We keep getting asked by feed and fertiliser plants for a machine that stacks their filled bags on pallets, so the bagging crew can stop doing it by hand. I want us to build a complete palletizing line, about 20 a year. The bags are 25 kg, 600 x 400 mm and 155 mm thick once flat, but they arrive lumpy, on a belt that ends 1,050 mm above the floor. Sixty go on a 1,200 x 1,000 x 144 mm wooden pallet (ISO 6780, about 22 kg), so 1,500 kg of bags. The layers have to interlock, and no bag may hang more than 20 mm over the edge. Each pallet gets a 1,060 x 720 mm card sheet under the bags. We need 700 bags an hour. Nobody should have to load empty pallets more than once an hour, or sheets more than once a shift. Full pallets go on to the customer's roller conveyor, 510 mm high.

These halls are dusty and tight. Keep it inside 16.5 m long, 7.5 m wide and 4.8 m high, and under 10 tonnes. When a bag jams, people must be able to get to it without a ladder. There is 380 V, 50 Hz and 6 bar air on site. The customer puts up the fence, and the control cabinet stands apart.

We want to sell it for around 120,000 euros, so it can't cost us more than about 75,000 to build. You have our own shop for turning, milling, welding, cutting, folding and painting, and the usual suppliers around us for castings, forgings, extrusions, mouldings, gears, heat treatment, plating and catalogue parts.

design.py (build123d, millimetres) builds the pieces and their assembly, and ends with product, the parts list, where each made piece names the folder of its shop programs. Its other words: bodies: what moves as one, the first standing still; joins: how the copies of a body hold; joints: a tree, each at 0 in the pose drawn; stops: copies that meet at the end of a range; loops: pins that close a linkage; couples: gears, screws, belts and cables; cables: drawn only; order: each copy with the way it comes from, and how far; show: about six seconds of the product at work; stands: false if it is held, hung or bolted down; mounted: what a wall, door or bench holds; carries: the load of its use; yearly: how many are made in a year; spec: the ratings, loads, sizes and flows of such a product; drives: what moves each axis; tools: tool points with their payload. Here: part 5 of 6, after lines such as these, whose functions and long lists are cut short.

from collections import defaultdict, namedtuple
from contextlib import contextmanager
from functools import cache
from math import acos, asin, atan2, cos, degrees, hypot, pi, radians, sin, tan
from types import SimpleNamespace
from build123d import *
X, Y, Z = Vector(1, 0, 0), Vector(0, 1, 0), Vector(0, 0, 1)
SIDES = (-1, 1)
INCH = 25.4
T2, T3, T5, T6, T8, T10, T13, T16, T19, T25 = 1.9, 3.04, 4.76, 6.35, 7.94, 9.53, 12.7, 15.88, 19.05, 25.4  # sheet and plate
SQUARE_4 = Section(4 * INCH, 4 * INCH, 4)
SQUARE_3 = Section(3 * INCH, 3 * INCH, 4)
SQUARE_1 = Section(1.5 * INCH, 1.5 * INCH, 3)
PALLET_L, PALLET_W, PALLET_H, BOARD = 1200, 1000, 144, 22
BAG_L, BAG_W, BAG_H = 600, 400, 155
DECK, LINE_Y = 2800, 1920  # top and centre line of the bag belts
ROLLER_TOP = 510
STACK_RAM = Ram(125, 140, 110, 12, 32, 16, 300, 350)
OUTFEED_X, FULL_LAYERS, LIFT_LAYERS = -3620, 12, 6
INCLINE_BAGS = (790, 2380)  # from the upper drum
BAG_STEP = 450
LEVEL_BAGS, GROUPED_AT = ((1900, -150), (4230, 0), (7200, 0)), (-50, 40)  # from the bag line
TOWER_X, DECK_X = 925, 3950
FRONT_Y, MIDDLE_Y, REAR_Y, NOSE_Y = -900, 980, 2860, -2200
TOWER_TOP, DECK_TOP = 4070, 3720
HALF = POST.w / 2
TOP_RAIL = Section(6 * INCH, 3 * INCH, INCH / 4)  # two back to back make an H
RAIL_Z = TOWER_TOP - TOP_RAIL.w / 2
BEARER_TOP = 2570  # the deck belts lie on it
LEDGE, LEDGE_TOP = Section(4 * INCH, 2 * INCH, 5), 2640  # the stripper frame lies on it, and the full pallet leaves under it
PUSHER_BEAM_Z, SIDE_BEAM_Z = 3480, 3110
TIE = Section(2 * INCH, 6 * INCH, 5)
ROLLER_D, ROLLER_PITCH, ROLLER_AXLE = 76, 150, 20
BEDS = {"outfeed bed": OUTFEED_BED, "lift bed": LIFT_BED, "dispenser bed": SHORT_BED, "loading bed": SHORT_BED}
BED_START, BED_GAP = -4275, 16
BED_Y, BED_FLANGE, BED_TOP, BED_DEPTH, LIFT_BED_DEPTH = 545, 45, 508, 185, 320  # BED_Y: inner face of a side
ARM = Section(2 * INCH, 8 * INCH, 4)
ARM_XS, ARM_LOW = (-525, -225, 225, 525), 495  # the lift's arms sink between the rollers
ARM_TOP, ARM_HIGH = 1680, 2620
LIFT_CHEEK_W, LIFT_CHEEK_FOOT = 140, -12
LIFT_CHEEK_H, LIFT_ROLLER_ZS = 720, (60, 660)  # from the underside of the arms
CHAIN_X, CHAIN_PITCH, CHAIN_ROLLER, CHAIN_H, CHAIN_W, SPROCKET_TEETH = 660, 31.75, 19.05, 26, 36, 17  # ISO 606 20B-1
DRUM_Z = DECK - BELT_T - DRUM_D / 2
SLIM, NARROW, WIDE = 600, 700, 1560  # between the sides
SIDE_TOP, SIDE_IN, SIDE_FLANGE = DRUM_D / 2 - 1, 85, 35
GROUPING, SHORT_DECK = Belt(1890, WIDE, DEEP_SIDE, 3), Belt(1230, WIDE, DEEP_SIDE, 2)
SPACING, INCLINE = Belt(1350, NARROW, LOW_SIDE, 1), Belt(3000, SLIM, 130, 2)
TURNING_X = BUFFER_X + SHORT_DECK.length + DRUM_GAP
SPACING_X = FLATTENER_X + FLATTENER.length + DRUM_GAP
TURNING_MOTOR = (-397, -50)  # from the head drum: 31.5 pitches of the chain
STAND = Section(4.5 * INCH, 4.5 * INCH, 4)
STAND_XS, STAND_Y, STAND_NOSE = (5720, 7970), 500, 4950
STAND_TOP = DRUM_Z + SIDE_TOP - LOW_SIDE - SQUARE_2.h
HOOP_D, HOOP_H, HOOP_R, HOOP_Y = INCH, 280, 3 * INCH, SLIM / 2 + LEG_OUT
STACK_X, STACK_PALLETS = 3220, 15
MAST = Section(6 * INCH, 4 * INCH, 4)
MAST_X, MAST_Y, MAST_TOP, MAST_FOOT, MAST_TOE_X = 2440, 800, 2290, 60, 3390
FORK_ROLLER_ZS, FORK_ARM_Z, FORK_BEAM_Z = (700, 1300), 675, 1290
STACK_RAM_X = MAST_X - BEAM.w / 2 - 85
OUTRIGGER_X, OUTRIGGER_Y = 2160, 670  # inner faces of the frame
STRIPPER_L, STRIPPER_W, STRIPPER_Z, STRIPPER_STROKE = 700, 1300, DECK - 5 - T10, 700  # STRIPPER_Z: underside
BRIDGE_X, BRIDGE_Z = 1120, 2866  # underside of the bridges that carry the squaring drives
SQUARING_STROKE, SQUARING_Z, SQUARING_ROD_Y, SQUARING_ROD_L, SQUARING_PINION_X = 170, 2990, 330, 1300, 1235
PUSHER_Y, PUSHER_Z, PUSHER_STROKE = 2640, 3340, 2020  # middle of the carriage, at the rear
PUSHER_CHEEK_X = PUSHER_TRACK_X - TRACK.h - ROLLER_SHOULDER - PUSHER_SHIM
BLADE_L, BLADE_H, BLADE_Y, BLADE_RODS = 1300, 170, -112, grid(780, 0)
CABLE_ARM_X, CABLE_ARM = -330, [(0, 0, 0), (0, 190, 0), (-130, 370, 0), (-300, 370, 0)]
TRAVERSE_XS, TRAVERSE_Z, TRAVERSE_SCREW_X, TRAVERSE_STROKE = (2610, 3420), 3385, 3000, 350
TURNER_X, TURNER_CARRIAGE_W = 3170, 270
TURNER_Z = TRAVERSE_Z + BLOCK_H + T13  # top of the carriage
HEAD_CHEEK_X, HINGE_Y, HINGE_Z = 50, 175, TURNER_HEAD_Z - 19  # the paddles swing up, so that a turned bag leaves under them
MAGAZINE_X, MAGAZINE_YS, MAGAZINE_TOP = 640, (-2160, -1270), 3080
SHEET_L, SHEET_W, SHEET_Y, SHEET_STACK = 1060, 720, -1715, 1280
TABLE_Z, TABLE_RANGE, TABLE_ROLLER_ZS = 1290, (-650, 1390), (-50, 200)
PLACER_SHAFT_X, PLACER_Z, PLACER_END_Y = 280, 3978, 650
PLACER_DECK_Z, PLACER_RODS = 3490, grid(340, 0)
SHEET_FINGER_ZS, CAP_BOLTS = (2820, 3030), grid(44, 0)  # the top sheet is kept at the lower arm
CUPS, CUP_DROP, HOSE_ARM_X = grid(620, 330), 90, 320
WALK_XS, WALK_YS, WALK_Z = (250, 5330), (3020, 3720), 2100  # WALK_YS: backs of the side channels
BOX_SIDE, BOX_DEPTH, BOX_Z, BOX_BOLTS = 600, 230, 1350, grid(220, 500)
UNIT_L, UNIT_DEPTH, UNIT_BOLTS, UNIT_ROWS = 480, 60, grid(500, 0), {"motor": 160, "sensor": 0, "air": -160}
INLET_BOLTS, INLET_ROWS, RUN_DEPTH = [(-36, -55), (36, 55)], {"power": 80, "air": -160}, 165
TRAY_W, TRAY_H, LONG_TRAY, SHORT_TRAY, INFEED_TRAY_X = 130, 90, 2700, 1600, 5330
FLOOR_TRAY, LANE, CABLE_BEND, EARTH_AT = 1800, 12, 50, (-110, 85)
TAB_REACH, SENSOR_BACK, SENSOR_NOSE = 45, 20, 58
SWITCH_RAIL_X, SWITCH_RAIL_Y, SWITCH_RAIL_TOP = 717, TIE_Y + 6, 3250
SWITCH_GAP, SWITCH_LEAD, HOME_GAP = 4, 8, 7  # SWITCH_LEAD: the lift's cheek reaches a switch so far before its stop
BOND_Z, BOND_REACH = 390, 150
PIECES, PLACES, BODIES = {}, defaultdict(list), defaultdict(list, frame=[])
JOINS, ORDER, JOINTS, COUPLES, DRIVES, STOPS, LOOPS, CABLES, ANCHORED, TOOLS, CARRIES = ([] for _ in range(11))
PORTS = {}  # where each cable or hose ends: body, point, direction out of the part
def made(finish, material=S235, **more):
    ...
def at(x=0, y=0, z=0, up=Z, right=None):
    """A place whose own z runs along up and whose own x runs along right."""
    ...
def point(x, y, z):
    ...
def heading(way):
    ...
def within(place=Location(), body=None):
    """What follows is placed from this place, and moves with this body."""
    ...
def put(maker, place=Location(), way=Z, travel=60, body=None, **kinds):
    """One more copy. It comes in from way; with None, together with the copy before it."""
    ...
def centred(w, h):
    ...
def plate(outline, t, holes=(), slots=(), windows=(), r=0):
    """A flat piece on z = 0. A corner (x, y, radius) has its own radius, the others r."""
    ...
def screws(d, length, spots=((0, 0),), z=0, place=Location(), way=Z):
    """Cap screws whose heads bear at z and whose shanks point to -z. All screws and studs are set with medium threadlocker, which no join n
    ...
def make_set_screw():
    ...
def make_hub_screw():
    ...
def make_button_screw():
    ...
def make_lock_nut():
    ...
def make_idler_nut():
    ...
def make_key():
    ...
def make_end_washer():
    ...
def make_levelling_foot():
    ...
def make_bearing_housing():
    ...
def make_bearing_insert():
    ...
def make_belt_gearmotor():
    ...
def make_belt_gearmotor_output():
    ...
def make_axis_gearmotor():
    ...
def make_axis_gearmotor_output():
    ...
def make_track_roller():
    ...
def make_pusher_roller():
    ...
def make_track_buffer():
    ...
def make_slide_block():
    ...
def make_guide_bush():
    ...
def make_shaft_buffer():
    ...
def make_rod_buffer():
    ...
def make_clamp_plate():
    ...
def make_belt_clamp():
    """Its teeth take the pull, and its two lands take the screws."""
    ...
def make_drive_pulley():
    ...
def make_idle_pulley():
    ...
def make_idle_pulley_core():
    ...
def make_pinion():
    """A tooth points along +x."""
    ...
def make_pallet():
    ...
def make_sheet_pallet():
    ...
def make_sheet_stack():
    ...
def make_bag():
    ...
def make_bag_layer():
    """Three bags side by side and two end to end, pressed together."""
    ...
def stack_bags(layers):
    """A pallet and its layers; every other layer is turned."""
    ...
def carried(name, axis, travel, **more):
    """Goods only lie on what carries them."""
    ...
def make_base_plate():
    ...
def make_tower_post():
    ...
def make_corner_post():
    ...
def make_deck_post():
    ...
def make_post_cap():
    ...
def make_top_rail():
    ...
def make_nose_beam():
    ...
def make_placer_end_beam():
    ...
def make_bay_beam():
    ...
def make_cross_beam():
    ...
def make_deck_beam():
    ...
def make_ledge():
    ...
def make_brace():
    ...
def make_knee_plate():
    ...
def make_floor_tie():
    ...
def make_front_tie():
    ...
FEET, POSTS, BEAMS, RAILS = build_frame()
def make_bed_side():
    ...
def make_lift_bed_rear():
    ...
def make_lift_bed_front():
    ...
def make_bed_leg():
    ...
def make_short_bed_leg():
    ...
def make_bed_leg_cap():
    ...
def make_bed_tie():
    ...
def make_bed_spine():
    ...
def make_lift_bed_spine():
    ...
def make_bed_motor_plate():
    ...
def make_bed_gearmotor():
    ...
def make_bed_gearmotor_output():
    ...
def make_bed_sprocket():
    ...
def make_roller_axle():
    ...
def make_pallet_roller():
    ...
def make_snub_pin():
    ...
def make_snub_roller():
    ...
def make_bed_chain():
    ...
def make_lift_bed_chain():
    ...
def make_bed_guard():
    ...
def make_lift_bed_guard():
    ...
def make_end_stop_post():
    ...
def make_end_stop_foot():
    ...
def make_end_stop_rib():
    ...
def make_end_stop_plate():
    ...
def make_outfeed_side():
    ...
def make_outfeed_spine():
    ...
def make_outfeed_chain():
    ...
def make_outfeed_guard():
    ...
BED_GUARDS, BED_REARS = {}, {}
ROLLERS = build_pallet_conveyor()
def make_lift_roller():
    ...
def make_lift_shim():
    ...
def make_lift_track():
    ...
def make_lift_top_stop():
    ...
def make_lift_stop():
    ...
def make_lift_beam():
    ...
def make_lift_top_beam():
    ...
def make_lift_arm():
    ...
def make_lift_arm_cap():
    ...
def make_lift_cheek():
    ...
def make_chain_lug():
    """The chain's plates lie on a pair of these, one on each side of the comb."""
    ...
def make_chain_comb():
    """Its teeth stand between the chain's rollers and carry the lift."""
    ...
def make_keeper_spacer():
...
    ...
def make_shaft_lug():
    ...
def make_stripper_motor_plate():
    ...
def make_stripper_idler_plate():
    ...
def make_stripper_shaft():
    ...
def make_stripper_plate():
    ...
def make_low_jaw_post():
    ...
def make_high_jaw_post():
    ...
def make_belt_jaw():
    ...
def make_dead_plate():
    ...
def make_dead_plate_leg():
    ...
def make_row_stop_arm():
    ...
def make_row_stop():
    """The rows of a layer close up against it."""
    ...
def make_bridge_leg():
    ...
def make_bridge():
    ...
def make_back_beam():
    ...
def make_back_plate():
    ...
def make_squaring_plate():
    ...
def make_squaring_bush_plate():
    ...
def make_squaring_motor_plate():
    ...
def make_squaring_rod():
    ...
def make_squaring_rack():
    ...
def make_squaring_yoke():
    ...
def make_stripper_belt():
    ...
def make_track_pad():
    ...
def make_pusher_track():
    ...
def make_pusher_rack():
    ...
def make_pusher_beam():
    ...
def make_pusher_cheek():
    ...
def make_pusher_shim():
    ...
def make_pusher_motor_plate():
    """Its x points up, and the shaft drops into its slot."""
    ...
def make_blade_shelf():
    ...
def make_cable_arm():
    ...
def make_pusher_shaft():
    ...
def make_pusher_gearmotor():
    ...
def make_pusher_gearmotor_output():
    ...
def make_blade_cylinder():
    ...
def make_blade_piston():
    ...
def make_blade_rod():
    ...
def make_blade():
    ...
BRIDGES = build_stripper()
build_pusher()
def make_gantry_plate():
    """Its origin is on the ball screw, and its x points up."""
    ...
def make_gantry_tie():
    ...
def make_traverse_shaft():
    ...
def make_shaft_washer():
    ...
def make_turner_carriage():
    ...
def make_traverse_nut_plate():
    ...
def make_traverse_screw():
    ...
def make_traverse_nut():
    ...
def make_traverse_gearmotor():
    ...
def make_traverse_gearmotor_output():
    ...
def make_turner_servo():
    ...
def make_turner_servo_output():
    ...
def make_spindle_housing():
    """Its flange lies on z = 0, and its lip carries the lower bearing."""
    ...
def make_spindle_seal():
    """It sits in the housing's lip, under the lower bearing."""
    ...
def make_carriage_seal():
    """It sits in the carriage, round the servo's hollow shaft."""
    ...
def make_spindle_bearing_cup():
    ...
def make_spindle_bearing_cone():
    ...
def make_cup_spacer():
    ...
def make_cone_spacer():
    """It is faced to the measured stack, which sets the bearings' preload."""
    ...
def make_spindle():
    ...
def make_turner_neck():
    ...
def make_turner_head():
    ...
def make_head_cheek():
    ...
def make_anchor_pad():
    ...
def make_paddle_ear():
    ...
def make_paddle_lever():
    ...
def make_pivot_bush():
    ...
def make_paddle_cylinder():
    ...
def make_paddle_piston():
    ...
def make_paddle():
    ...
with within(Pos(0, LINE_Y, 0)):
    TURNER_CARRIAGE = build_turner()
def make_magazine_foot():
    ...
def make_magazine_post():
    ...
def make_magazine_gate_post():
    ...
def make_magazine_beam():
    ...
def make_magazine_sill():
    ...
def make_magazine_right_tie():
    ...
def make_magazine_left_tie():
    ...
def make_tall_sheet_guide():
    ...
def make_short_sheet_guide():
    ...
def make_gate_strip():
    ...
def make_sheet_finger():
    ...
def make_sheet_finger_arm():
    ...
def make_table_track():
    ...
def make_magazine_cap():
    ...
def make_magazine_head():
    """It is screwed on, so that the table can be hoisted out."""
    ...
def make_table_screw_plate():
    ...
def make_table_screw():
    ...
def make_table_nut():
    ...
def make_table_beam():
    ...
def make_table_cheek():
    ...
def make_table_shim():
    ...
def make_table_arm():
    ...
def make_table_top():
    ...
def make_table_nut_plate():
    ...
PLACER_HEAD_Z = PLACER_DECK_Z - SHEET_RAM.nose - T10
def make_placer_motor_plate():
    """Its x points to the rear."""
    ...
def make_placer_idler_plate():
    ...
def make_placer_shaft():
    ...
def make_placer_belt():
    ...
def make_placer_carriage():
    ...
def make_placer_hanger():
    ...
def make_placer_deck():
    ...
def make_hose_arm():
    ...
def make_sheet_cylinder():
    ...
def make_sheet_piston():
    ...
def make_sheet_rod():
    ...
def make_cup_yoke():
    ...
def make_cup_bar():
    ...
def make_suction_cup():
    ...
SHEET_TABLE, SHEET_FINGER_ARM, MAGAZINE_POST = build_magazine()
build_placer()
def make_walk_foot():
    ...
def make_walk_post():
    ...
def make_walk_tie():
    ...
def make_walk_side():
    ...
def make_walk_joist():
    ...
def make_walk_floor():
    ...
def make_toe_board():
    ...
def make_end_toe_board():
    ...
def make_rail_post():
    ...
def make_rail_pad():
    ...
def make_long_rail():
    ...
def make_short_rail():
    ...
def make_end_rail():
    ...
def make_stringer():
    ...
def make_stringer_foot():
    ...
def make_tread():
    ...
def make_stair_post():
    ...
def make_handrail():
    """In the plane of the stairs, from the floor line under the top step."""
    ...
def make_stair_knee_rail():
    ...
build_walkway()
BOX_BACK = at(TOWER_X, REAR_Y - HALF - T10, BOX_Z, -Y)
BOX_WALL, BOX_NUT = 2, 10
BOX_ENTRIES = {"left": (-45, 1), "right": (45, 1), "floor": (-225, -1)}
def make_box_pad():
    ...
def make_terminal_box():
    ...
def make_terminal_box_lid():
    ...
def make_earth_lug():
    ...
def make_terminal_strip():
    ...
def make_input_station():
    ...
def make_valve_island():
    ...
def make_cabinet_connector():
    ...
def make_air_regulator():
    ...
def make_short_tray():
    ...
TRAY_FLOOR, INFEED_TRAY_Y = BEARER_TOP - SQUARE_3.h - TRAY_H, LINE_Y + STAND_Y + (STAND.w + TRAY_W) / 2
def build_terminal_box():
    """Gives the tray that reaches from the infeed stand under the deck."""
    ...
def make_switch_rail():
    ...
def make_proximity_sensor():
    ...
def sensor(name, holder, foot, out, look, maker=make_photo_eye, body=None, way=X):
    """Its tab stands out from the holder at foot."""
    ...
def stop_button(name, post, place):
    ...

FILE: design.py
def build_sensors():
    rail = put(make_switch_rail, Pos(SWITCH_RAIL_X, SWITCH_RAIL_Y, T13 + TIE.h), weld=BEAMS["tie"])
    for name, z in (("lift bottom", ARM_LOW + LIFT_CHEEK_FOOT + SWITCH_LEAD), ("lift top", ARM_HIGH + LIFT_CHEEK_H - SWITCH_LEAD)):
        sensor(name, rail, (SWITCH_RAIL_X + SQUARE_1.w / 2, FRONT_Y - LIFT_CHEEK_W / 2 - SWITCH_GAP - SENSOR_NOSE, z - ARM.h), X, Y, make_proximity_sensor)
    sensor("pusher home", POSTS[-TOWER_X, REAR_Y], (-PUSHER_CHEEK_X - SENSOR_NOSE - HOME_GAP, REAR_Y - HALF, PUSHER_Z - 75), -Y, X, make_proximity_sensor)
    sensor("stack top", BEAMS["ledge", 1], (TOWER_X, BAG_W / 2, LEDGE_TOP), Z, -X, way=[X * 10, -Z * 600])
    sensor("stripper home", BRIDGES[1], (BRIDGE_X + SQUARE_3.w / 2, PALLET_W / 2, BRIDGE_Z + 60), X, -Z)
    sensor("turner home", TURNER_CARRIAGE, (TURNER_X + HEAD_CHEEK_X, LINE_Y - TURNER_CARRIAGE_W / 2, TURNER_Z - 3), -Y, -Z, body="turner traverse")
    sensor("sheet top", SHEET_FINGER_ARM, (-MAGAZINE_X - 20, MAGAZINE_YS[1] - SQUARE_4.w / 2 - INCH / 4, SHEET_FINGER_ZS[0]), -Y, X)
    sensor("stack low", FORK_BEAM, (MAST_X, PALLET_W / 4, STACK_LUG_Z), Z, X, body="dispenser")
    for name, x, belt in (("spacing", SPACING_X + 150, SPACING), ("turning", TURNER_X + BAG_L / 2 + 60, SHORT_DECK), ("grouping", BLADE_L / 2 + 90, GROUPING)):
        sensor(name + " eye", BELT_SIDES[name + " belt"][1], (x, LINE_Y + belt.inner / 2 + SIDE_FLANGE - 2, DRUM_Z + SIDE_TOP), Z, -Y)
    for name, x in zip(BEDS, (OUTFEED_X, 0, STACK_X - PALLET_L / 2 + 60)):
        sensor(name + " eye", BED_GUARDS[name], (x, BED_Y + BED_FLANGE, BED_TOP + T3), Z, -Y)
    stop_button("tower stop", POSTS[-TOWER_X, FRONT_Y], at(-TOWER_X - HALF, FRONT_Y, BOX_Z, -X, -Y))
    stop_button("infeed stop", STAND_POSTS[STAND_XS[1], 1], at(STAND_XS[1] - STAND.w / 2, LINE_Y + STAND_Y, BOX_Z, -X, -Y))
    stop_button("walkway stop", POSTS[DECK_X, REAR_Y], at(DECK_X, REAR_Y + HALF, WALK_Z + BOX_Z, Y, -X))


# ======== Cables and hoses

def to_x(value):
    return X, value


def to_y(value):
    return Y, value


def to_z(value):
    return Z, value


Loop = namedtuple("Loop", "body spot way")  # a free bight, which ends on this body
LEADS = {"motor": (11, "black rubber"), "sensor": (5, "#55585e plastic"), "air": (8, "#2f7fd0 plastic"), "earth": (7, "#8fb52a plastic")}
LANES, TERMINALS = defaultdict(int), defaultdict(int)


def lay(kind, spots, d=None):
    """spots: (body, point, direction), or without a direction at a corner, which is rounded."""
    through = []
    for k, (body, here, way) in enumerate(spots):
        if way:
            through.append((body, here, way))
        else:
            before, after = here - spots[k - 1][1], spots[k + 1][1] - here
            r = min(CABLE_BEND, before.length / (1 if spots[k - 1][2] else 2) - 1, after.length / (1 if spots[k + 1][2] else 2) - 1)
            through += [(body, here + leg.normalized() * r * side, leg.normalized()) for side, leg in zip(SIDES, (before, after))]
    CABLES.append({"d": d or LEADS[kind][0], "finish": LEADS[kind][1], "through": [[body, point(*spot), heading(way)] for body, spot, way in through]})


def wire(kind, name, lead, moves, trunk, k=0):
    """From a port by its own moves, as the k-th of its bundle, and then in a lane of the trunk to its terminal."""
    body, start, way = PORTS[name]
    entry, *shared = trunk
    row, column = divmod(LANES[entry], 5)
    lane, own = Vector(row - 2, column - 2, (row + column) % 5 - 2) * LANE, Vector(k % 3, k // 3, (k + k // 3) % 3) * 10
    side = BOX_ENTRIES[entry][1]
    terminal = [to_z(BOX_Z + UNIT_ROWS[kind] + side * 90), to_x(TOWER_X + UNIT_L / 2 - 50 - 18 * TERMINALS[kind]), to_z(BOX_Z + UNIT_ROWS[kind])]
    LANES[entry] += 1
    TERMINALS[kind] += 1
    spots = [(body, Vector(start), Vector(way)), (body, Vector(start) + Vector(way) * (lead + 10 * k), None)]
    for run, shift in ((moves, own), (shared, lane), (terminal, Vector())):
        for move in run:
            here = spots[-1][1]
            if isinstance(move, Loop):
                spots[-1] = (body, here, spots[-1][2] or (here - spots[-2][1]).normalized())
                body = move.body
                spots.append((body, Vector(move.spot) + shift, move.way))
            else:
                axis, value = move
                spots.append((body, here + axis * (value + axis.dot(shift - here)), None))
    if (spots[-2][1] - spots[-3][1]).length < 2 * CABLE_BEND:
        spots[-3:-1] = [(body, spots[-3][1] + Z * side * 30, None)]
    end = Vector(spots[-1][1].X, BOX_BACK.position.Y - BOX_NUT - UNIT_DEPTH, spots[-1][1].Z)
    lay(kind, spots + [(body, end, Y)])

def build_cables():
    tray_y, tray_z, gap_y = REAR_Y - HALF - 45, TRAY_FLOOR + 36, LINE_Y + WIDE / 2 + SIDE_FLANGE + 20
    left_x, right_x, run_y, floor_z = -TOWER_X - HALF - 50, TOWER_X + HALF + 100, BOX_BACK.position.Y - RUN_DEPTH, 36

    def trunk(moves, then):
        return [then[0], *moves, *then[1:]]

    left, right = ([name, to_x(TOWER_X + BOX_ENTRIES[name][0]), to_z(BOX_Z + BOX_SIDE), to_y(run_y)] for name in ("left", "right"))
    floor = ["floor", to_z(floor_z), to_y(0), to_x(TOWER_X + BOX_ENTRIES["floor"][0]), to_y(run_y)]
    down_left, down_right = trunk([to_z(tray_z)], left), trunk([to_z(tray_z)], right)
    across = trunk([to_z(tray_z), to_y(tray_y)], right)
    infeed = trunk([to_z(tray_z), to_x(INFEED_TRAY_X - SHORT_TRAY - 40), to_y(tray_y)], right)
    side = trunk([to_y(REAR_Y + 120), to_z(tray_z), to_y(tray_y)], left)
    in_rail = trunk([to_x(-TOWER_X - 42), to_y(MIDDLE_Y - 2 * HALF), to_x(left_x)], side)
    on_top = trunk([to_z(TOWER_TOP + floor_z), to_x(TOWER_X), to_y(PLACER_END_Y + 25), to_x(left_x), to_z(RAIL_Z)], side)
    ledge = [to_z(BEARER_TOP + 12), to_y(MIDDLE_Y + HALF + 10)]
    over_stand = [to_z(STAND_TOP + 15), to_y(INFEED_TRAY_Y)]
    over_tie = [to_z(T13 + TIE.h + 20), to_y(FRONT_Y + 220)]

    for name in BEDS:
        wire("motor", name, 80, [], floor)
        if name + " eye" in PORTS:
            wire("sensor", name + " eye", 18, [], floor)
    wire("motor", "sheet table screw", 200, [to_z(T13 + TIE.h + 45), over_tie[1]], floor)
    for k, name in enumerate(("lift bottom", "lift top")):
        wire("sensor", name, 30, [to_x(SWITCH_RAIL_X - 10), to_z(T13 + TIE.h + 20), to_x(CHAIN_X - 120), over_tie[1]], floor, k)
    wire("sensor", "sheet top", 55, over_tie, floor)
    wire("sensor", "tower stop", 1100, over_tie[1:], floor)
    to_mast = [to_y(MAST_Y - 200), Loop("frame", (STACK_RAM_X - 70, MAST_Y + 150, FORK_BEAM_Z - 130), -Z)]
    for k, name in enumerate((side + " fingers rod", end) for side in ("front", "rear") for end in (0, 1)):
        wire("air", name, 30, [Loop("dispenser", (MAST_X - 20, PORTS[name][1][1] * 0.7, FORK_BEAM_Z - 130), -X), to_x(STACK_RAM_X + 30), *to_mast], floor, k)
    wire("sensor", "stack low", 30, [to_z(FORK_BEAM_Z - 130), *to_mast], floor, 4)
    for k in (0, 1):
        wire("air", ("dispenser", k), MAST_Y - 90, [], floor, k)

    wire("motor", "grouping belt", 200, [to_y(gap_y)], down_left)
    wire("motor", "buffer belt", 200, [to_y(gap_y)], down_right)
    wire("sensor", "grouping eye", 22, [to_z(DECK - 80), to_x(BLADE_L / 2)], down_left)
    wire("sensor", "turning eye", 22, [], down_right)
    wire("motor", "turning belt motor", 60, [to_x(TURNING_X + TURNING_MOTOR[0] - 190), *ledge], across)
    wire("motor", "turner traverse screw", 110, [to_x(TRAVERSE_SCREW_X + 130), to_y(MIDDLE_Y + 66), to_z(DECK_TOP - 80), to_x(DECK_X - HALF - 90), to_z(tray_z), to_x(DECK_X - 300)], trunk([to_y(tray_y)], right))
    to_deck = [to_z(DECK_TOP), Loop("frame", (DECK_X - HALF - 110, LINE_Y + 160, DECK_TOP), -Z), to_z(DECK_TOP - 80), to_y(gap_y)]
    round_neck = [Loop("turner", (TURNER_X + 220, LINE_Y - 5, TURNER_Z - 170), Y), Loop("turner traverse", (TURNER_X - 10, LINE_Y + 190, TURNER_Z - 50), Z), to_z(TURNER_Z), to_x(TURNER_X + 100)]
    for k, name in enumerate((side + " paddle rod", end) for side in ("front", "rear") for end in (0, 1)):
        wire("air", name, 30, [to_x(TURNER_X + 150), to_y(LINE_Y - 200), to_x(TURNER_X + 220), to_y(LINE_Y - 140), *round_neck, *to_deck], down_right, k)
    wire("sensor", "turner home", 40, [to_x(TURNER_X + 130), to_y(LINE_Y + 100), *to_deck], down_right, 4)
    wire("motor", "turner", 50, to_deck, down_right, 5)
    wire("sensor", "walkway stop", 60, [to_x(DECK_X - HALF - 70), to_y(gap_y + 20)], down_right)

    for name in ("flattener belt", "spacing belt"):
        wire("motor", name, 140, over_stand, infeed)
    uphill = Vector(PORTS["incline belt"][2])
    in_side = [to_y(LINE_Y - HOOP_Y), (uphill, uphill.dot(INCLINE_PLACE.position) - 700), to_y(LINE_Y - HOOP_Y - 80)]
    wire("motor", "incline belt", 140, [*in_side, to_x(STAND_XS[1] + 150), to_y(INFEED_TRAY_Y + 50)], infeed)
    wire("motor", "press belt", 150, [Loop("frame", (STAND_NOSE - 50, INFEED_TRAY_Y - 15, DECK), -Z)], infeed)
    for name in ("flattener gap", "entry jack"):
        wire("motor", (name, 1), STAND_Y + 30, [], infeed)
    wire("sensor", "spacing eye", 245, [], infeed)
    wire("sensor", "infeed stop", 40, [to_y(INFEED_TRAY_Y + TRAY_W / 2 + 20), to_z(STAND_TOP - 60), to_y(INFEED_TRAY_Y + 36)], infeed)

    wire("motor", "stripper pulley", PORTS["stripper pulley"][1][0] - right_x, ledge, across)
    wire("motor", "right squaring pinion", 60, [to_x(right_x), to_z(SQUARING_Z + 50), to_y(OUTRIGGER_Y + 130), *ledge], across, 1)
    wire("sensor", "stack top", 110, ledge, across, 2)
    wire("sensor", "stripper home", 30, [to_y(OUTRIGGER_Y + 130), *ledge], across)
    wire("motor", "left squaring pinion", 60, [], trunk([to_x(left_x), to_z(SIDE_BEAM_Z)], side))
    wire("sensor", "pusher home", 130, [], down_left)
    to_rail = [to_x(CABLE_ARM_X + CABLE_ARM[-1][0]), Loop("frame", (HALF - TOWER_X, PUSHER_Y - PUSHER_STROKE / 2, RAIL_Z - 130), -X)]
    under_rail = trunk([to_x(left_x - 100), to_z(RAIL_Z), to_x(left_x)], side)
    for k in (0, 1):
        wire("air", ("blade", k), 200, [to_z(PUSHER_Z + 390), *to_rail], under_rail, k)
    wire("motor", "pusher", 40, [to_y(PUSHER_Y + 120), to_x(0), to_y(PUSHER_Y), *to_rail], under_rail, 2)
    wire("motor", ("lift", -1), 320, [to_z(RAIL_Z)], in_rail)
    wire("motor", ("lift", 1), 320, [to_x(right_x), to_y(0)], trunk([to_x(TOWER_X), to_y(PLACER_END_Y + 25), to_x(left_x), to_z(RAIL_Z)], side))
    wire("motor", "sheet traverse pulley", 60, [to_x(PLACER_SHAFT_X - 30), to_y(NOSE_Y - TOP_RAIL.h - 8), to_z(TOWER_TOP + 15), to_x(-PLACER_SHAFT_X - 100), to_z(PLACER_Z), to_x(left_x), to_y(NOSE_Y + 60)], in_rail)
    to_tower = [to_x(HOSE_ARM_X - 10), to_y(SHEET_Y + 760), Loop("frame", (TOWER_X - HALF - 50, SHEET_Y / 2 + 760, RAIL_Z - 200), Z)]
    wire("air", ("sheet head", 0), 50, [to_y(SHEET_Y + 200), *to_tower], on_top)
    wire("air", ("sheet head", 1), 50, [to_y(SHEET_Y + 200), to_z(PLACER_DECK_Z + 20), *to_tower], on_top, 1)
    wire("air", ("cup", 3, 1), 100, [to_z(PLACER_HEAD_Z), Loop("sheet traverse", (HOSE_ARM_X + 160, SHEET_Y + 620, PLACER_DECK_Z), -X), *to_tower], on_top, 2)
    for ends in (((0, 1), (2, -1)), ((1, 1), (3, -1)), ((0, -1), (1, -1))):  # from cup to cup
        (body, a, out), (_, b, back) = (PORTS[("cup", *end)] for end in ends)
        bends = [(body, Vector(spot) + Vector(out) * 70, None) for spot in (a, b) if out == back]
        lay("air", [(body, Vector(a), Vector(out)), *bends, (body, Vector(b), -Vector(back))])
    with within(BOX_BACK):
        for kind, inlet, rise, d in (("motor", "power", 12, 11), ("sensor", "power", -12, 8), ("air", "air", 0, 10)):
            x, y, row = UNIT_L / 2 - 20, INLET_ROWS[inlet] + rise, UNIT_ROWS[kind] + rise
            bends = [("frame", Vector(x, v, RUN_DEPTH), None) for v in dict.fromkeys((y, row))]
            lay(kind, [("frame", Vector(BOX_SIDE / 2, y, RUN_DEPTH), -X), *bends, ("frame", Vector(x, row, BOX_NUT + UNIT_DEPTH), -Z)], d)
        (x, y), row, high = EARTH_AT, UNIT_ROWS["motor"] - 15, BOX_NUT + UNIT_DEPTH + 35
        way = [((x + 36, y, 7), X), ((x + 80, y, 7), None), ((x + 80, y, high), None), ((x + 80, row, high), None), ((x + 80, row, BOX_NUT + UNIT_DEPTH), -Z)]
        lay("earth", [("frame", Vector(spot), heads) for spot, heads in way])


# ======== Earth bonds between the frames that stand apart

@made("steel")
def make_earth_pad():
    return plate(centred(40, 40), T13, [(0, 0, 8)], r=4)


def earth_point(holder, spot, out, toward):
    """Gives the end of the lead in the lug, and its direction."""
    with within(at(*spot, out, toward)):
        put(make_earth_pad, weld=holder)
        put(make_earth_lug, Pos(0, 0, T13))
        screws(8, 12, z=T13 + 2)
        return Vector(point(36, 0, T13 + 7)), toward


def bond(start, end):
    (here, out), (there, back) = earth_point(*start), earth_point(*end)
    bends = [] if out == -back else [("frame", here + out * out.dot(there - here), None)]
    lay("earth", [("frame", here, out), *bends, ("frame", there, -back)])


def build_bonds():
    def on_bed(name, x, toward):
        return BED_REARS[name], (x - toward.X * BOND_REACH, BED_Y + T5, BOND_Z), Y, toward

    x, names = BED_START, list(BEDS)
    for name, following in zip(names, names[1:]):
        x += BEDS[name].rollers * ROLLER_PITCH
        bond(on_bed(name, x, X), on_bed(following, x, -X))
    bond((POSTS[-TOWER_X, MIDDLE_Y], (HALF - TOWER_X, MIDDLE_Y, BOND_Z), X, -Y), on_bed("lift bed", HALF - TOWER_X, -X))
    bond((REAR_MAST, (MAST_X - MAST.w / 2, MAST_Y, BOND_Z), -X, -Y), on_bed("dispenser bed", MAST_X - MAST.w / 2, X))
    bond((POSTS[TOWER_X, FRONT_Y], (TOWER_X + HALF, FRONT_Y, BOND_Z), X, -Y), (MAGAZINE_POST, (MAGAZINE_X, MAGAZINE_YS[1] + SQUARE_4.h / 2, BOND_Z), Y, X))
    bond((POSTS[DECK_X, REAR_Y], (DECK_X, REAR_Y - HALF, TRAY_FLOOR - BOND_REACH), -Y, Z), (INFEED_TRAY, (DECK_X, INFEED_TRAY_Y, TRAY_FLOOR), -Z, Y))


INFEED_TRAY = build_terminal_box()
build_sensors()
build_cables()
build_bonds()


# ======== Goods on the line

LAYER_DROP = STRIPPER_Z + T10 - ARM_TOP - PALLET_H - LIFT_LAYERS * BAG_H


def load_goods():
    with within(Pos(OUTFEED_X, 0, ROLLER_TOP)), carried("full pallet", -X, 50):
        stack_bags(FULL_LAYERS)
    with within(Pos(0, 0, STRIPPER_Z + T10)), carried("squared layer", -Z, LAYER_DROP + ARM_TOP - ROLLER_TOP, after={"stripper": STRIPPER_STROKE, "lift": ROLLER_TOP - ARM_TOP}):
        put(make_bag_layer, Rot(0, 0, 180), travel=700)
    with within(Pos(STACK_X, 0, ROLLER_TOP)):
        with carried("empty pallet", -X, 1500):
            put(make_pallet, way=[Z * 40, X * (PALLET_L + 100)])
        with carried("pallet stack", Z, STACK_RAM.stroke):
            below = []
            for k in range(1, STACK_PALLETS):
                below = put(make_pallet, Pos(0, 0, k * PALLET_H), X, PALLET_L, rests=below)
    with within(Pos(0, SHEET_Y, TABLE_Z), "sheet table"):
        put(make_sheet_stack, Pos(0, 0, PALLET_H), X, 1400, rests=put(make_sheet_pallet, way=X, travel=1400, rests=SHEET_TABLE))
    with within(Pos(0, LINE_Y, DECK)):
        put(make_bag, Pos(TURNER_X, 0, 0), -X, 620, "turner")
        for k, spot in enumerate(LEVEL_BAGS, 1):
            with within(Pos(*spot, 0)), carried(f"level bag {k}", -X, BAG_STEP):
                put(make_bag, way=X if spot[0] > TURNER_X else -X, travel=500)
        with within(Pos(*GROUPED_AT, 0)), carried("grouped layer", -Y, 950):
            put(make_bag_layer)
    for k, x in enumerate(INCLINE_BAGS, 1):
        with within(Pos(0, LINE_Y, 0) * INCLINE_PLACE * Pos(x, 0, DECK - DRUM_Z)), carried(f"climbing bag {k}", -X, BAG_STEP):
            put(make_bag, way=[-X * 150, Z * 400])
    rollers = [name for x, name in ROLLERS.items() if abs(x - OUTFEED_X) < PALLET_L / 2]
    CARRIES.extend([{"on": ARMS, "newtons": 15000}, {"on": rollers, "newtons": 15000}])


load_goods()


if __name__ == "__main__":
    assembly = Compound(children=[
        *[place * make_base_plate() for place in PLACES["Base plate"]],  # Base plate
        *[place * make_tower_post() for place in PLACES["Tower post"]],  # Tower post
        *[place * make_corner_post() for place in PLACES["Corner post"]],  # Corner post
        *[place * make_post_cap() for place in PLACES["Post cap"]],  # Post cap
        *[place * make_deck_post() for place in PLACES["Deck post"]],  # Deck post
        *[place * make_deck_beam() for place in PLACES["Deck beam"]],  # Deck beam
        *[place * make_cross_beam() for place in PLACES["Cross beam"]],  # Cross beam
        *[place * make_bay_beam() for place in PLACES["Bay beam"]],  # Bay beam
        *[place * make_knee_plate() for place in PLACES["Knee plate"]],  # Knee plate
        *[place * make_brace() for place in PLACES["Brace"]],  # Brace
        *[place * make_floor_tie() for place in PLACES["Floor tie"]],  # Floor tie
        *[place * make_ledge() for place in PLACES["Ledge"]],  # Ledge
        *[place * make_top_rail() for place in PLACES["Top rail"]],  # Top rail
        *[place * make_placer_end_beam() for place in PLACES["Placer end beam"]],  # Placer end beam
        *[place * make_nose_beam() for place in PLACES["Nose beam"]],  # Nose beam
        *[place * make_front_tie() for place in PLACES["Front tie"]],  # Front tie
        *[place * make_bed_tie() for place in PLACES["Bed tie"]],  # Bed tie
        *[place * make_bed_leg() for place in PLACES["Bed leg"]],  # Bed leg
        *[place * make_bed_leg_cap() for place in PLACES["Bed leg cap"]],  # Bed leg cap
        *[place * make_outfeed_side() for place in PLACES["Outfeed side"]],  # Outfeed side
        *[place * make_outfeed_spine() for place in PLACES["Outfeed spine"]],  # Outfeed spine
        *[place * make_bed_motor_plate() for place in PLACES["Bed motor plate"]],  # Bed motor plate
        *[place * make_lock_nut() for place in PLACES["Lock nut"]],  # Lock nut
        *[place * make_levelling_foot() for place in PLACES["Levelling foot"]],  # Levelling foot
        *[place * make_snub_pin() for place in PLACES["Snub pin"]],  # Snub pin
        *[place * make_snub_roller() for place in PLACES["Snub roller"]],  # Snub roller
        *[place * make_bed_gearmotor() for place in PLACES["Bed gearmotor"]],  # Bed gearmotor
        *[place * make_bed_gearmotor_output() for place in PLACES["Bed gearmotor output"]],  # Bed gearmotor output
        *[place * make_bed_sprocket() for place in PLACES["Bed sprocket"]],  # Bed sprocket
        *[place * make_end_washer() for place in PLACES["End washer"]],  # End washer
        *[place * make_roller_axle() for place in PLACES["Roller axle"]],  # Roller axle
        *[place * make_pallet_roller() for place in PLACES["Pallet roller"]],  # Pallet roller
        *[place * make_outfeed_chain() for place in PLACES["Outfeed chain"]],  # Outfeed chain
        *[place * make_outfeed_guard() for place in PLACES["Outfeed guard"]],  # Outfeed guard
        *[place * make_short_bed_leg() for place in PLACES["Short bed leg"]],  # Short bed leg
        *[place * make_lift_bed_front() for place in PLACES["Lift bed front"]],  # Lift bed front
        *[place * make_lift_bed_rear() for place in PLACES["Lift bed rear"]],  # Lift bed rear
        *[place * make_lift_bed_spine() for place in PLACES["Lift bed spine"]],  # Lift bed spine
        *[place * make_lift_bed_chain() for place in PLACES["Lift bed chain"]],  # Lift bed chain
        *[place * make_lift_bed_guard() for place in PLACES["Lift bed guard"]],  # Lift bed guard
        *[place * make_bed_side() for place in PLACES["Bed side"]],  # Bed side
        *[place * make_bed_spine() for place in PLACES["Bed spine"]],  # Bed spine
        *[place * make_bed_chain() for place in PLACES["Bed chain"]],  # Bed chain
        *[place * make_bed_guard() for place in PLACES["Bed guard"]],  # Bed guard
        *[place * make_end_stop_foot() for place in PLACES["End stop foot"]],  # End stop foot
        *[place * make_end_stop_post() for place in PLACES["End stop post"]],  # End stop post
        *[place * make_end_stop_rib() for place in PLACES["End stop rib"]],  # End stop rib
        *[place * make_end_stop_plate() for place in PLACES["End stop plate"]],  # End stop plate
        *[place * make_lift_track() for place in PLACES["Lift track"]],  # Lift track
        *[place * make_lift_stop() for place in PLACES["Lift stop"]],  # Lift stop
        *[place * make_pillow_pad() for place in PLACES["Pillow pad"]],  # Pillow pad
        *[place * make_torque_pad() for place in PLACES["Torque pad"]],  # Torque pad
        *[place * make_idler_bracket() for place in PLACES["Idler bracket"]],  # Idler bracket
        *[place * make_lift_beam() for place in PLACES["Lift beam"]],  # Lift beam
        *[place * make_lift_cheek() for place in PLACES["Lift cheek"]],  # Lift cheek
        *[place * make_lift_top_beam() for place in PLACES["Lift top beam"]],  # Lift top beam
        *[place * make_lift_arm() for place in PLACES["Lift arm"]],  # Lift arm
        *[place * make_lift_arm_cap() for place in PLACES["Lift arm cap"]],  # Lift arm cap
        *[place * make_chain_comb() for place in PLACES["Chain comb"]],  # Chain comb
        *[place * make_chain_lug() for place in PLACES["Chain lug"]],  # Chain lug
        *[place * make_keeper_spacer() for place in PLACES["Keeper spacer"]],  # Keeper spacer
        *[place * make_lift_shim() for place in PLACES["Lift shim"]],  # Lift shim
        *[place * make_lift_roller() for place in PLACES["Lift roller"]],  # Lift roller
        *[place * make_lift_top_stop() for place in PLACES["Lift top stop"]],  # Lift top stop
        *[place * make_lift_shaft_tube() for place in PLACES["Lift shaft tube"]],  # Lift shaft tube
        *[place * make_lift_journal() for place in PLACES["Lift journal"]],  # Lift journal
        *[place * make_lift_key() for place in PLACES["Lift key"]],  # Lift key
        *[place * make_lift_sprocket() for place in PLACES["Lift sprocket"]],  # Lift sprocket
        *[place * make_hub_screw() for place in PLACES["Hub screw"]],  # Hub screw
        *[place * make_lift_sleeve() for place in PLACES["Lift sleeve"]],  # Lift sleeve
        *[place * make_pillow_block() for place in PLACES["Pillow block"]],  # Pillow block
        *[place * make_pillow_insert() for place in PLACES["Pillow insert"]],  # Pillow insert
        *[place * make_set_screw() for place in PLACES["Set screw"]],  # Set screw
        *[place * make_left_lift_gearmotor() for place in PLACES["Left lift gearmotor"]],  # Left lift gearmotor
        *[place * make_lift_gearmotor_output() for place in PLACES["Lift gearmotor output"]],  # Lift gearmotor output
        *[place * make_lift_end_washer() for place in PLACES["Lift end washer"]],  # Lift end washer
        *[place * make_lift_idler_core() for place in PLACES["Lift idler core"]],  # Lift idler core
        *[place * make_lift_idler() for place in PLACES["Lift idler"]],  # Lift idler
        *[place * make_idler_nut() for place in PLACES["Idler nut"]],  # Idler nut
        *[place * make_lift_chain() for place in PLACES["Lift chain"]],  # Lift chain
        *[place * make_clamp_plate() for place in PLACES["Clamp plate"]],  # Clamp plate
        *[place * make_right_lift_gearmotor() for place in PLACES["Right lift gearmotor"]],  # Right lift gearmotor
        *[place * make_deck_joist() for place in PLACES["Deck joist"]],  # Deck joist
        *[place * make_deck_motor_plate() for place in PLACES["Deck motor plate"]],  # Deck motor plate
        *[place * make_grouping_side() for place in PLACES["Grouping side"]],  # Grouping side
        *[place * make_grouping_panel() for place in PLACES["Grouping panel"]],  # Grouping panel
        *[place * make_jack_lug() for place in PLACES["Jack lug"]],  # Jack lug
        *[place * make_nut_bar() for place in PLACES["Nut bar"]],  # Nut bar
        *[place * make_wide_drum() for place in PLACES["Wide drum"]],  # Wide drum
        *[place * make_drum_disc() for place in PLACES["Drum disc"]],  # Drum disc
        *[place * make_plain_journal() for place in PLACES["Plain journal"]],  # Plain journal
        *[place * make_tail_plate() for place in PLACES["Tail plate"]],  # Tail plate
        *[place * make_bearing_housing() for place in PLACES["Bearing housing"]],  # Bearing housing
        *[place * make_bearing_insert() for place in PLACES["Bearing insert"]],  # Bearing insert
        *[place * make_drive_journal() for place in PLACES["Drive journal"]],  # Drive journal
        *[place * make_head_plate() for place in PLACES["Head plate"]],  # Head plate
        *[place * make_drive_plate() for place in PLACES["Drive plate"]],  # Drive plate
        *[place * make_key() for place in PLACES["Key"]],  # Key
        *[place * make_belt_gearmotor() for place in PLACES["Belt gearmotor"]],  # Belt gearmotor
        *[place * make_belt_gearmotor_output() for place in PLACES["Belt gearmotor output"]],  # Belt gearmotor output
        *[place * make_grouping_belt() for place in PLACES["Grouping belt"]],  # Grouping belt
        *[place * make_deck_side() for place in PLACES["Deck side"]],  # Deck side
        *[place * make_deck_panel() for place in PLACES["Deck panel"]],  # Deck panel
        *[place * make_deck_belt() for place in PLACES["Deck belt"]],  # Deck belt
        *[place * make_sprocket_journal() for place in PLACES["Sprocket journal"]],  # Sprocket journal
        *[place * make_axis_gearmotor() for place in PLACES["Axis gearmotor"]],  # Axis gearmotor
        *[place * make_axis_gearmotor_output() for place in PLACES["Axis gearmotor output"]],  # Axis gearmotor output
        *[place * make_deck_chain() for place in PLACES["Deck chain"]],  # Deck chain
        *[place * make_deck_chain_guard() for place in PLACES["Deck chain guard"]],  # Deck chain guard
        *[place * make_stand_foot() for place in PLACES["Stand foot"]],  # Stand foot
        *[place * make_stand_post() for place in PLACES["Stand post"]],  # Stand post
        *[place * make_stand_rib() for place in PLACES["Stand rib"]],  # Stand rib
        *[place * make_stand_beam() for place in PLACES["Stand beam"]],  # Stand beam
        *[place * make_stand_cap() for place in PLACES["Stand cap"]],  # Stand cap
        *[place * make_stand_knee() for place in PLACES["Stand knee"]],  # Stand knee
        *[place * make_stand_nose() for place in PLACES["Stand nose"]],  # Stand nose
        *[place * make_stand_tie() for place in PLACES["Stand tie"]],  # Stand tie
        *[place * make_sleeper() for place in PLACES["Sleeper"]],  # Sleeper
        *[place * make_incline_hanger() for place in PLACES["Incline hanger"]],  # Incline hanger
        *[place * make_leg_tie() for place in PLACES["Leg tie"]],  # Leg tie
        *[place * make_thin_leg() for place in PLACES["Thin leg"]],  # Thin leg
        *[place * make_thin_leg_cap() for place in PLACES["Thin leg cap"]],  # Thin leg cap
        *[place * make_flattener_side() for place in PLACES["Flattener side"]],  # Flattener side
        *[place * make_flattener_panel() for place in PLACES["Flattener panel"]],  # Flattener panel
        *[place * make_narrow_drum() for place in PLACES["Narrow drum"]],  # Narrow drum
        *[place * make_flattener_belt() for place in PLACES["Flattener belt"]],  # Flattener belt
        *[place * make_spacing_side() for place in PLACES["Spacing side"]],  # Spacing side
        *[place * make_spacing_panel() for place in PLACES["Spacing panel"]],  # Spacing panel
        *[place * make_guide_post() for place in PLACES["Guide post"]],  # Guide post
        *[place * make_bag_guide() for place in PLACES["Bag guide"]],  # Bag guide
        *[place * make_spacing_belt() for place in PLACES["Spacing belt"]],  # Spacing belt
        *[place * make_incline_leg_tie() for place in PLACES["Incline leg tie"]],  # Incline leg tie
        *[place * make_incline_leg() for place in PLACES["Incline leg"]],  # Incline leg
        *[place * make_incline_leg_cap() for place in PLACES["Incline leg cap"]],  # Incline leg cap
        *[place * make_incline_side() for place in PLACES["Incline side"]],  # Incline side
        *[place * make_incline_panel() for place in PLACES["Incline panel"]],  # Incline panel
        *[place * make_entry_hoop() for place in PLACES["Entry hoop"]],  # Entry hoop
        *[place * make_slim_drum() for place in PLACES["Slim drum"]],  # Slim drum
        *[place * make_incline_belt() for place in PLACES["Incline belt"]],  # Incline belt
        *[place * make_head_upright() for place in PLACES["Head upright"]],  # Head upright
        *[place * make_head_rail() for place in PLACES["Head rail"]],  # Head rail
        *[place * make_head_hanger() for place in PLACES["Head hanger"]],  # Head hanger
        *[place * make_hanger_shelf() for place in PLACES["Hanger shelf"]],  # Hanger shelf
        *[place * make_head_crossbar() for place in PLACES["Head crossbar"]],  # Head crossbar
        *[place * make_jack_hanger() for place in PLACES["Jack hanger"]],  # Jack hanger
        *[place * make_jack_shelf() for place in PLACES["Jack shelf"]],  # Jack shelf
        *[place * make_guide_bush() for place in PLACES["Guide bush"]],  # Guide bush
        *[place * make_gap_jack() for place in PLACES["Gap jack"]],  # Gap jack
        *[place * make_gap_jack_rod() for place in PLACES["Gap jack rod"]],  # Gap jack rod
        *[place * make_press_side() for place in PLACES["Press side"]],  # Press side
        *[place * make_press_yoke() for place in PLACES["Press yoke"]],  # Press yoke
        *[place * make_press_tie() for place in PLACES["Press tie"]],  # Press tie
        *[place * make_press_rod() for place in PLACES["Press rod"]],  # Press rod
        *[place * make_mast() for place in PLACES["Mast"]],  # Mast
        *[place * make_mast_base() for place in PLACES["Mast base"]],  # Mast base
        *[place * make_mast_toe() for place in PLACES["Mast toe"]],  # Mast toe
        *[place * make_mast_gusset() for place in PLACES["Mast gusset"]],  # Mast gusset
        *[place * make_mast_track() for place in PLACES["Mast track"]],  # Mast track
        *[place * make_mast_cap() for place in PLACES["Mast cap"]],  # Mast cap
        *[place * make_fork_beam() for place in PLACES["Fork beam"]],  # Fork beam
        *[place * make_stack_lug() for place in PLACES["Stack lug"]],  # Stack lug
        *[place * make_fork_cheek() for place in PLACES["Fork cheek"]],  # Fork cheek
        *[place * make_fork_arm() for place in PLACES["Fork arm"]],  # Fork arm
        *[place * make_corner_stay() for place in PLACES["Corner stay"]],  # Corner stay
        *[place * make_corner_guide() for place in PLACES["Corner guide"]],  # Corner guide
        *[place * make_sight_pole() for place in PLACES["Sight pole"]],  # Sight pole
        *[place * make_finger_cylinder_lug() for place in PLACES["Finger cylinder lug"]],  # Finger cylinder lug
        *[place * make_finger_shaft() for place in PLACES["Finger shaft"]],  # Finger shaft
        *[place * make_finger_lever() for place in PLACES["Finger lever"]],  # Finger lever
        *[place * make_finger() for place in PLACES["Finger"]],  # Finger
        *[place * make_finger_bearing_plate() for place in PLACES["Finger bearing plate"]],  # Finger bearing plate
        *[place * make_mast_tie() for place in PLACES["Mast tie"]],  # Mast tie
        *[place * make_stack_cylinder_plate() for place in PLACES["Stack cylinder plate"]],  # Stack cylinder plate
        *[place * make_stack_cylinder() for place in PLACES["Stack cylinder"]],  # Stack cylinder
        *[place * make_stack_piston() for place in PLACES["Stack piston"]],  # Stack piston
        *[place * make_finger_cylinder() for place in PLACES["Finger cylinder"]],  # Finger cylinder
        *[place * make_finger_piston() for place in PLACES["Finger piston"]],  # Finger piston
        *[place * make_pivot_screw() for place in PLACES["Pivot screw"]],  # Pivot screw
        *[place * make_outrigger_rail() for place in PLACES["Outrigger rail"]],  # Outrigger rail
        *[place * make_dead_plate_leg() for place in PLACES["Dead plate leg"]],  # Dead plate leg
        *[place * make_dead_plate() for place in PLACES["Dead plate"]],  # Dead plate
        *[place * make_row_stop_arm() for place in PLACES["Row stop arm"]],  # Row stop arm
        *[place * make_row_stop() for place in PLACES["Row stop"]],  # Row stop
        *[place * make_stripper_motor_plate() for place in PLACES["Stripper motor plate"]],  # Stripper motor plate
        *[place * make_stripper_idler_plate() for place in PLACES["Stripper idler plate"]],  # Stripper idler plate
        *[place * make_outrigger_end() for place in PLACES["Outrigger end"]],  # Outrigger end
        *[place * make_shaft_lug() for place in PLACES["Shaft lug"]],  # Shaft lug
        *[place * make_stripper_shaft() for place in PLACES["Stripper shaft"]],  # Stripper shaft
        *[place * make_slide_block() for place in PLACES["Slide block"]],  # Slide block
        *[place * make_shaft_buffer() for place in PLACES["Shaft buffer"]],  # Shaft buffer
        *[place * make_bridge_leg() for place in PLACES["Bridge leg"]],  # Bridge leg
        *[place * make_bridge() for place in PLACES["Bridge"]],  # Bridge
        *[place * make_squaring_bush_plate() for place in PLACES["Squaring bush plate"]],  # Squaring bush plate
        *[place * make_squaring_motor_plate() for place in PLACES["Squaring motor plate"]],  # Squaring motor plate
        *[place * make_pallet() for place in PLACES["Pallet"]],  # Pallet
        *[place * make_bag_layer() for place in PLACES["Bag layer"]],  # Bag layer
        *[place * make_stripper_plate() for place in PLACES["Stripper plate"]],  # Stripper plate
        *[place * make_low_jaw_post() for place in PLACES["Low jaw post"]],  # Low jaw post
        *[place * make_belt_jaw() for place in PLACES["Belt jaw"]],  # Belt jaw
        *[place * make_high_jaw_post() for place in PLACES["High jaw post"]],  # High jaw post
        *[place * make_back_beam() for place in PLACES["Back beam"]],  # Back beam
        *[place * make_back_plate() for place in PLACES["Back plate"]],  # Back plate

        *[place * make_belt_clamp() for place in PLACES["Belt clamp"]],  # Belt clamp
        *[place * make_drive_pulley() for place in PLACES["Drive pulley"]],  # Drive pulley
        *[place * make_idle_pulley_core() for place in PLACES["Idle pulley core"]],  # Idle pulley core
        *[place * make_idle_pulley() for place in PLACES["Idle pulley"]],  # Idle pulley
        *[place * make_stripper_belt() for place in PLACES["Stripper belt"]],  # Stripper belt
        *[place * make_squaring_rod() for place in PLACES["Squaring rod"]],  # Squaring rod
        *[place * make_rod_buffer() for place in PLACES["Rod buffer"]],  # Rod buffer
        *[place * make_squaring_rack() for place in PLACES["Squaring rack"]],  # Squaring rack
        *[place * make_squaring_plate() for place in PLACES["Squaring plate"]],  # Squaring plate
        *[place * make_button_screw() for place in PLACES["Button screw"]],  # Button screw
        *[place * make_squaring_yoke() for place in PLACES["Squaring yoke"]],  # Squaring yoke
        *[place * make_pinion() for place in PLACES["Pinion"]],  # Pinion
        *[place * make_track_pad() for place in PLACES["Track pad"]],  # Track pad
        *[place * make_pusher_track() for place in PLACES["Pusher track"]],  # Pusher track
        *[place * make_track_buffer() for place in PLACES["Track buffer"]],  # Track buffer
        *[place * make_pusher_rack() for place in PLACES["Pusher rack"]],  # Pusher rack
        *[place * make_pusher_beam() for place in PLACES["Pusher beam"]],  # Pusher beam
        *[place * make_pusher_cheek() for place in PLACES["Pusher cheek"]],  # Pusher cheek
        *[place * make_pusher_motor_plate() for place in PLACES["Pusher motor plate"]],  # Pusher motor plate
        *[place * make_blade_shelf() for place in PLACES["Blade shelf"]],  # Blade shelf
        *[place * make_cable_arm() for place in PLACES["Cable arm"]],  # Cable arm
        *[place * make_pusher_shaft() for place in PLACES["Pusher shaft"]],  # Pusher shaft
        *[place * make_pusher_gearmotor() for place in PLACES["Pusher gearmotor"]],  # Pusher gearmotor
        *[place * make_pusher_gearmotor_output() for place in PLACES["Pusher gearmotor output"]],  # Pusher gearmotor output
        *[place * make_pusher_shim() for place in PLACES["Pusher shim"]],  # Pusher shim
        *[place * make_pusher_roller() for place in PLACES["Pusher roller"]],  # Pusher roller
        *[place * make_blade_cylinder() for place in PLACES["Blade cylinder"]],  # Blade cylinder
        *[place * make_blade_piston() for place in PLACES["Blade piston"]],  # Blade piston
        *[place * make_blade_rod() for place in PLACES["Blade rod"]],  # Blade rod
        *[place * make_blade() for place in PLACES["Blade"]],  # Blade
        *[place * make_gantry_plate() for place in PLACES["Gantry plate"]],  # Gantry plate
        *[place * make_gantry_tie() for place in PLACES["Gantry tie"]],  # Gantry tie
        *[place * make_traverse_shaft() for place in PLACES["Traverse shaft"]],  # Traverse shaft
        *[place * make_shaft_washer() for place in PLACES["Shaft washer"]],  # Shaft washer
        *[place * make_turner_carriage() for place in PLACES["Turner carriage"]],  # Turner carriage
        *[place * make_carriage_seal() for place in PLACES["Carriage seal"]],  # Carriage seal
        *[place * make_traverse_nut_plate() for place in PLACES["Traverse nut plate"]],  # Traverse nut plate
        *[place * make_turner_head() for place in PLACES["Turner head"]],  # Turner head
        *[place * make_turner_neck() for place in PLACES["Turner neck"]],  # Turner neck
        *[place * make_spindle() for place in PLACES["Spindle"]],  # Spindle
        *[place * make_head_cheek() for place in PLACES["Head cheek"]],  # Head cheek
        *[place * make_anchor_pad() for place in PLACES["Anchor pad"]],  # Anchor pad
        *[place * make_spindle_housing() for place in PLACES["Spindle housing"]],  # Spindle housing
        *[place * make_spindle_seal() for place in PLACES["Spindle seal"]],  # Spindle seal
        *[place * make_spindle_bearing_cone() for place in PLACES["Spindle bearing cone"]],  # Spindle bearing cone
        *[place * make_spindle_bearing_cup() for place in PLACES["Spindle bearing cup"]],  # Spindle bearing cup
        *[place * make_cone_spacer() for place in PLACES["Cone spacer"]],  # Cone spacer
        *[place * make_cup_spacer() for place in PLACES["Cup spacer"]],  # Cup spacer
        *[place * make_turner_servo() for place in PLACES["Turner servo"]],  # Turner servo
        *[place * make_turner_servo_output() for place in PLACES["Turner servo output"]],  # Turner servo output
        *[place * make_paddle() for place in PLACES["Paddle"]],  # Paddle
        *[place * make_paddle_ear() for place in PLACES["Paddle ear"]],  # Paddle ear
        *[place * make_pivot_bush() for place in PLACES["Pivot bush"]],  # Pivot bush
        *[place * make_paddle_lever() for place in PLACES["Paddle lever"]],  # Paddle lever
        *[place * make_paddle_cylinder() for place in PLACES["Paddle cylinder"]],  # Paddle cylinder
        *[place * make_paddle_piston() for place in PLACES["Paddle piston"]],  # Paddle piston
        *[place * make_traverse_nut() for place in PLACES["Traverse nut"]],  # Traverse nut
        *[place * make_traverse_screw() for place in PLACES["Traverse screw"]],  # Traverse screw
        *[place * make_traverse_gearmotor() for place in PLACES["Traverse gearmotor"]],  # Traverse gearmotor
        *[place * make_traverse_gearmotor_output() for place in PLACES["Traverse gearmotor output"]],  # Traverse gearmotor output
        *[place * make_magazine_foot() for place in PLACES["Magazine foot"]],  # Magazine foot
        *[place * make_magazine_gate_post() for place in PLACES["Magazine gate post"]],  # Magazine gate post
        *[place * make_magazine_post() for place in PLACES["Magazine post"]],  # Magazine post
        *[place * make_magazine_left_tie() for place in PLACES["Magazine left tie"]],  # Magazine left tie
        *[place * make_table_track() for place in PLACES["Table track"]],  # Table track
        *[place * make_magazine_cap() for place in PLACES["Magazine cap"]],  # Magazine cap
        *[place * make_magazine_right_tie() for place in PLACES["Magazine right tie"]],  # Magazine right tie
        *[place * make_magazine_sill() for place in PLACES["Magazine sill"]],  # Magazine sill
        *[place * make_magazine_beam() for place in PLACES["Magazine beam"]],  # Magazine beam
        *[place * make_table_screw_plate() for place in PLACES["Table screw plate"]],  # Table screw plate
        *[place * make_table_beam() for place in PLACES["Table beam"]],  # Table beam
        *[place * make_table_arm() for place in PLACES["Table arm"]],  # Table arm
        *[place * make_table_top() for place in PLACES["Table top"]],  # Table top
        *[place * make_table_nut_plate() for place in PLACES["Table nut plate"]],  # Table nut plate
        *[place * make_table_cheek() for place in PLACES["Table cheek"]],  # Table cheek
        *[place * make_table_shim() for place in PLACES["Table shim"]],  # Table shim
        *[place * make_track_roller() for place in PLACES["Track roller"]],  # Track roller
        *[place * make_magazine_head() for place in PLACES["Magazine head"]],  # Magazine head
        *[place * make_tall_sheet_guide() for place in PLACES["Tall sheet guide"]],  # Tall sheet guide
        *[place * make_short_sheet_guide() for place in PLACES["Short sheet guide"]],  # Short sheet guide
        *[place * make_gate_strip() for place in PLACES["Gate strip"]],  # Gate strip
        *[place * make_sheet_finger_arm() for place in PLACES["Sheet finger arm"]],  # Sheet finger arm
        *[place * make_sheet_finger() for place in PLACES["Sheet finger"]],  # Sheet finger
        *[place * make_table_nut() for place in PLACES["Table nut"]],  # Table nut
        *[place * make_table_screw() for place in PLACES["Table screw"]],  # Table screw
        *[place * make_placer_motor_plate() for place in PLACES["Placer motor plate"]],  # Placer motor plate
        *[place * make_placer_idler_plate() for place in PLACES["Placer idler plate"]],  # Placer idler plate
        *[place * make_placer_shaft() for place in PLACES["Placer shaft"]],  # Placer shaft
        *[place * make_placer_deck() for place in PLACES["Placer deck"]],  # Placer deck
        *[place * make_placer_hanger() for place in PLACES["Placer hanger"]],  # Placer hanger
        *[place * make_placer_carriage() for place in PLACES["Placer carriage"]],  # Placer carriage
        *[place * make_hose_arm() for place in PLACES["Hose arm"]],  # Hose arm
        *[place * make_sheet_cylinder() for place in PLACES["Sheet cylinder"]],  # Sheet cylinder
        *[place * make_sheet_piston() for place in PLACES["Sheet piston"]],  # Sheet piston
        *[place * make_sheet_rod() for place in PLACES["Sheet rod"]],  # Sheet rod
        *[place * make_cup_yoke() for place in PLACES["Cup yoke"]],  # Cup yoke
        *[place * make_cup_bar() for place in PLACES["Cup bar"]],  # Cup bar
        *[place * make_suction_cup() for place in PLACES["Suction cup"]],  # Suction cup
        *[place * make_placer_belt() for place in PLACES["Placer belt"]],  # Placer belt
        *[place * make_walk_foot() for place in PLACES["Walk foot"]],  # Walk foot
        *[place * make_walk_post() for place in PLACES["Walk post"]],  # Walk post
        *[place * make_walk_tie() for place in PLACES["Walk tie"]],  # Walk tie
        *[place * make_walk_side() for place in PLACES["Walk side"]],  # Walk side
        *[place * make_walk_joist() for place in PLACES["Walk joist"]],  # Walk joist
        *[place * make_walk_floor() for place in PLACES["Walk floor"]],  # Walk floor
        *[place * make_toe_board() for place in PLACES["Toe board"]],  # Toe board
        *[place * make_end_toe_board() for place in PLACES["End toe board"]],  # End toe board
        *[place * make_rail_pad() for place in PLACES["Rail pad"]],  # Rail pad
        *[place * make_rail_post() for place in PLACES["Rail post"]],  # Rail post
        *[place * make_short_rail() for place in PLACES["Short rail"]],  # Short rail
        *[place * make_long_rail() for place in PLACES["Long rail"]],  # Long rail
        *[place * make_end_rail() for place in PLACES["End rail"]],  # End rail
        *[place * make_stringer_foot() for place in PLACES["Stringer foot"]],  # Stringer foot
        *[place * make_stringer() for place in PLACES["Stringer"]],  # Stringer
        *[place * make_tread() for place in PLACES["Tread"]],  # Tread
        *[place * make_stair_post() for place in PLACES["Stair post"]],  # Stair post
        *[place * make_stair_knee_rail() for place in PLACES["Stair knee rail"]],  # Stair knee rail
        *[place * make_handrail() for place in PLACES["Handrail"]],  # Handrail
        *[place * make_box_pad() for place in PLACES["Box pad"]],  # Box pad
        *[place * make_terminal_box() for place in PLACES["Terminal box"]],  # Terminal box
        *[place * make_terminal_strip() for place in PLACES["Terminal strip"]],  # Terminal strip
        *[place * make_input_station() for place in PLACES["Input station"]],  # Input station
        *[place * make_valve_island() for place in PLACES["Valve island"]],  # Valve island
        *[place * make_cabinet_connector() for place in PLACES["Cabinet connector"]],  # Cabinet connector
        *[place * make_air_regulator() for place in PLACES["Air regulator"]],  # Air regulator
        *[place * make_earth_lug() for place in PLACES["Earth lug"]],  # Earth lug
        *[place * make_terminal_box_lid() for place in PLACES["Terminal box lid"]],  # Terminal box lid
        *[place * make_short_tray() for place in PLACES["Short tray"]],  # Short tray
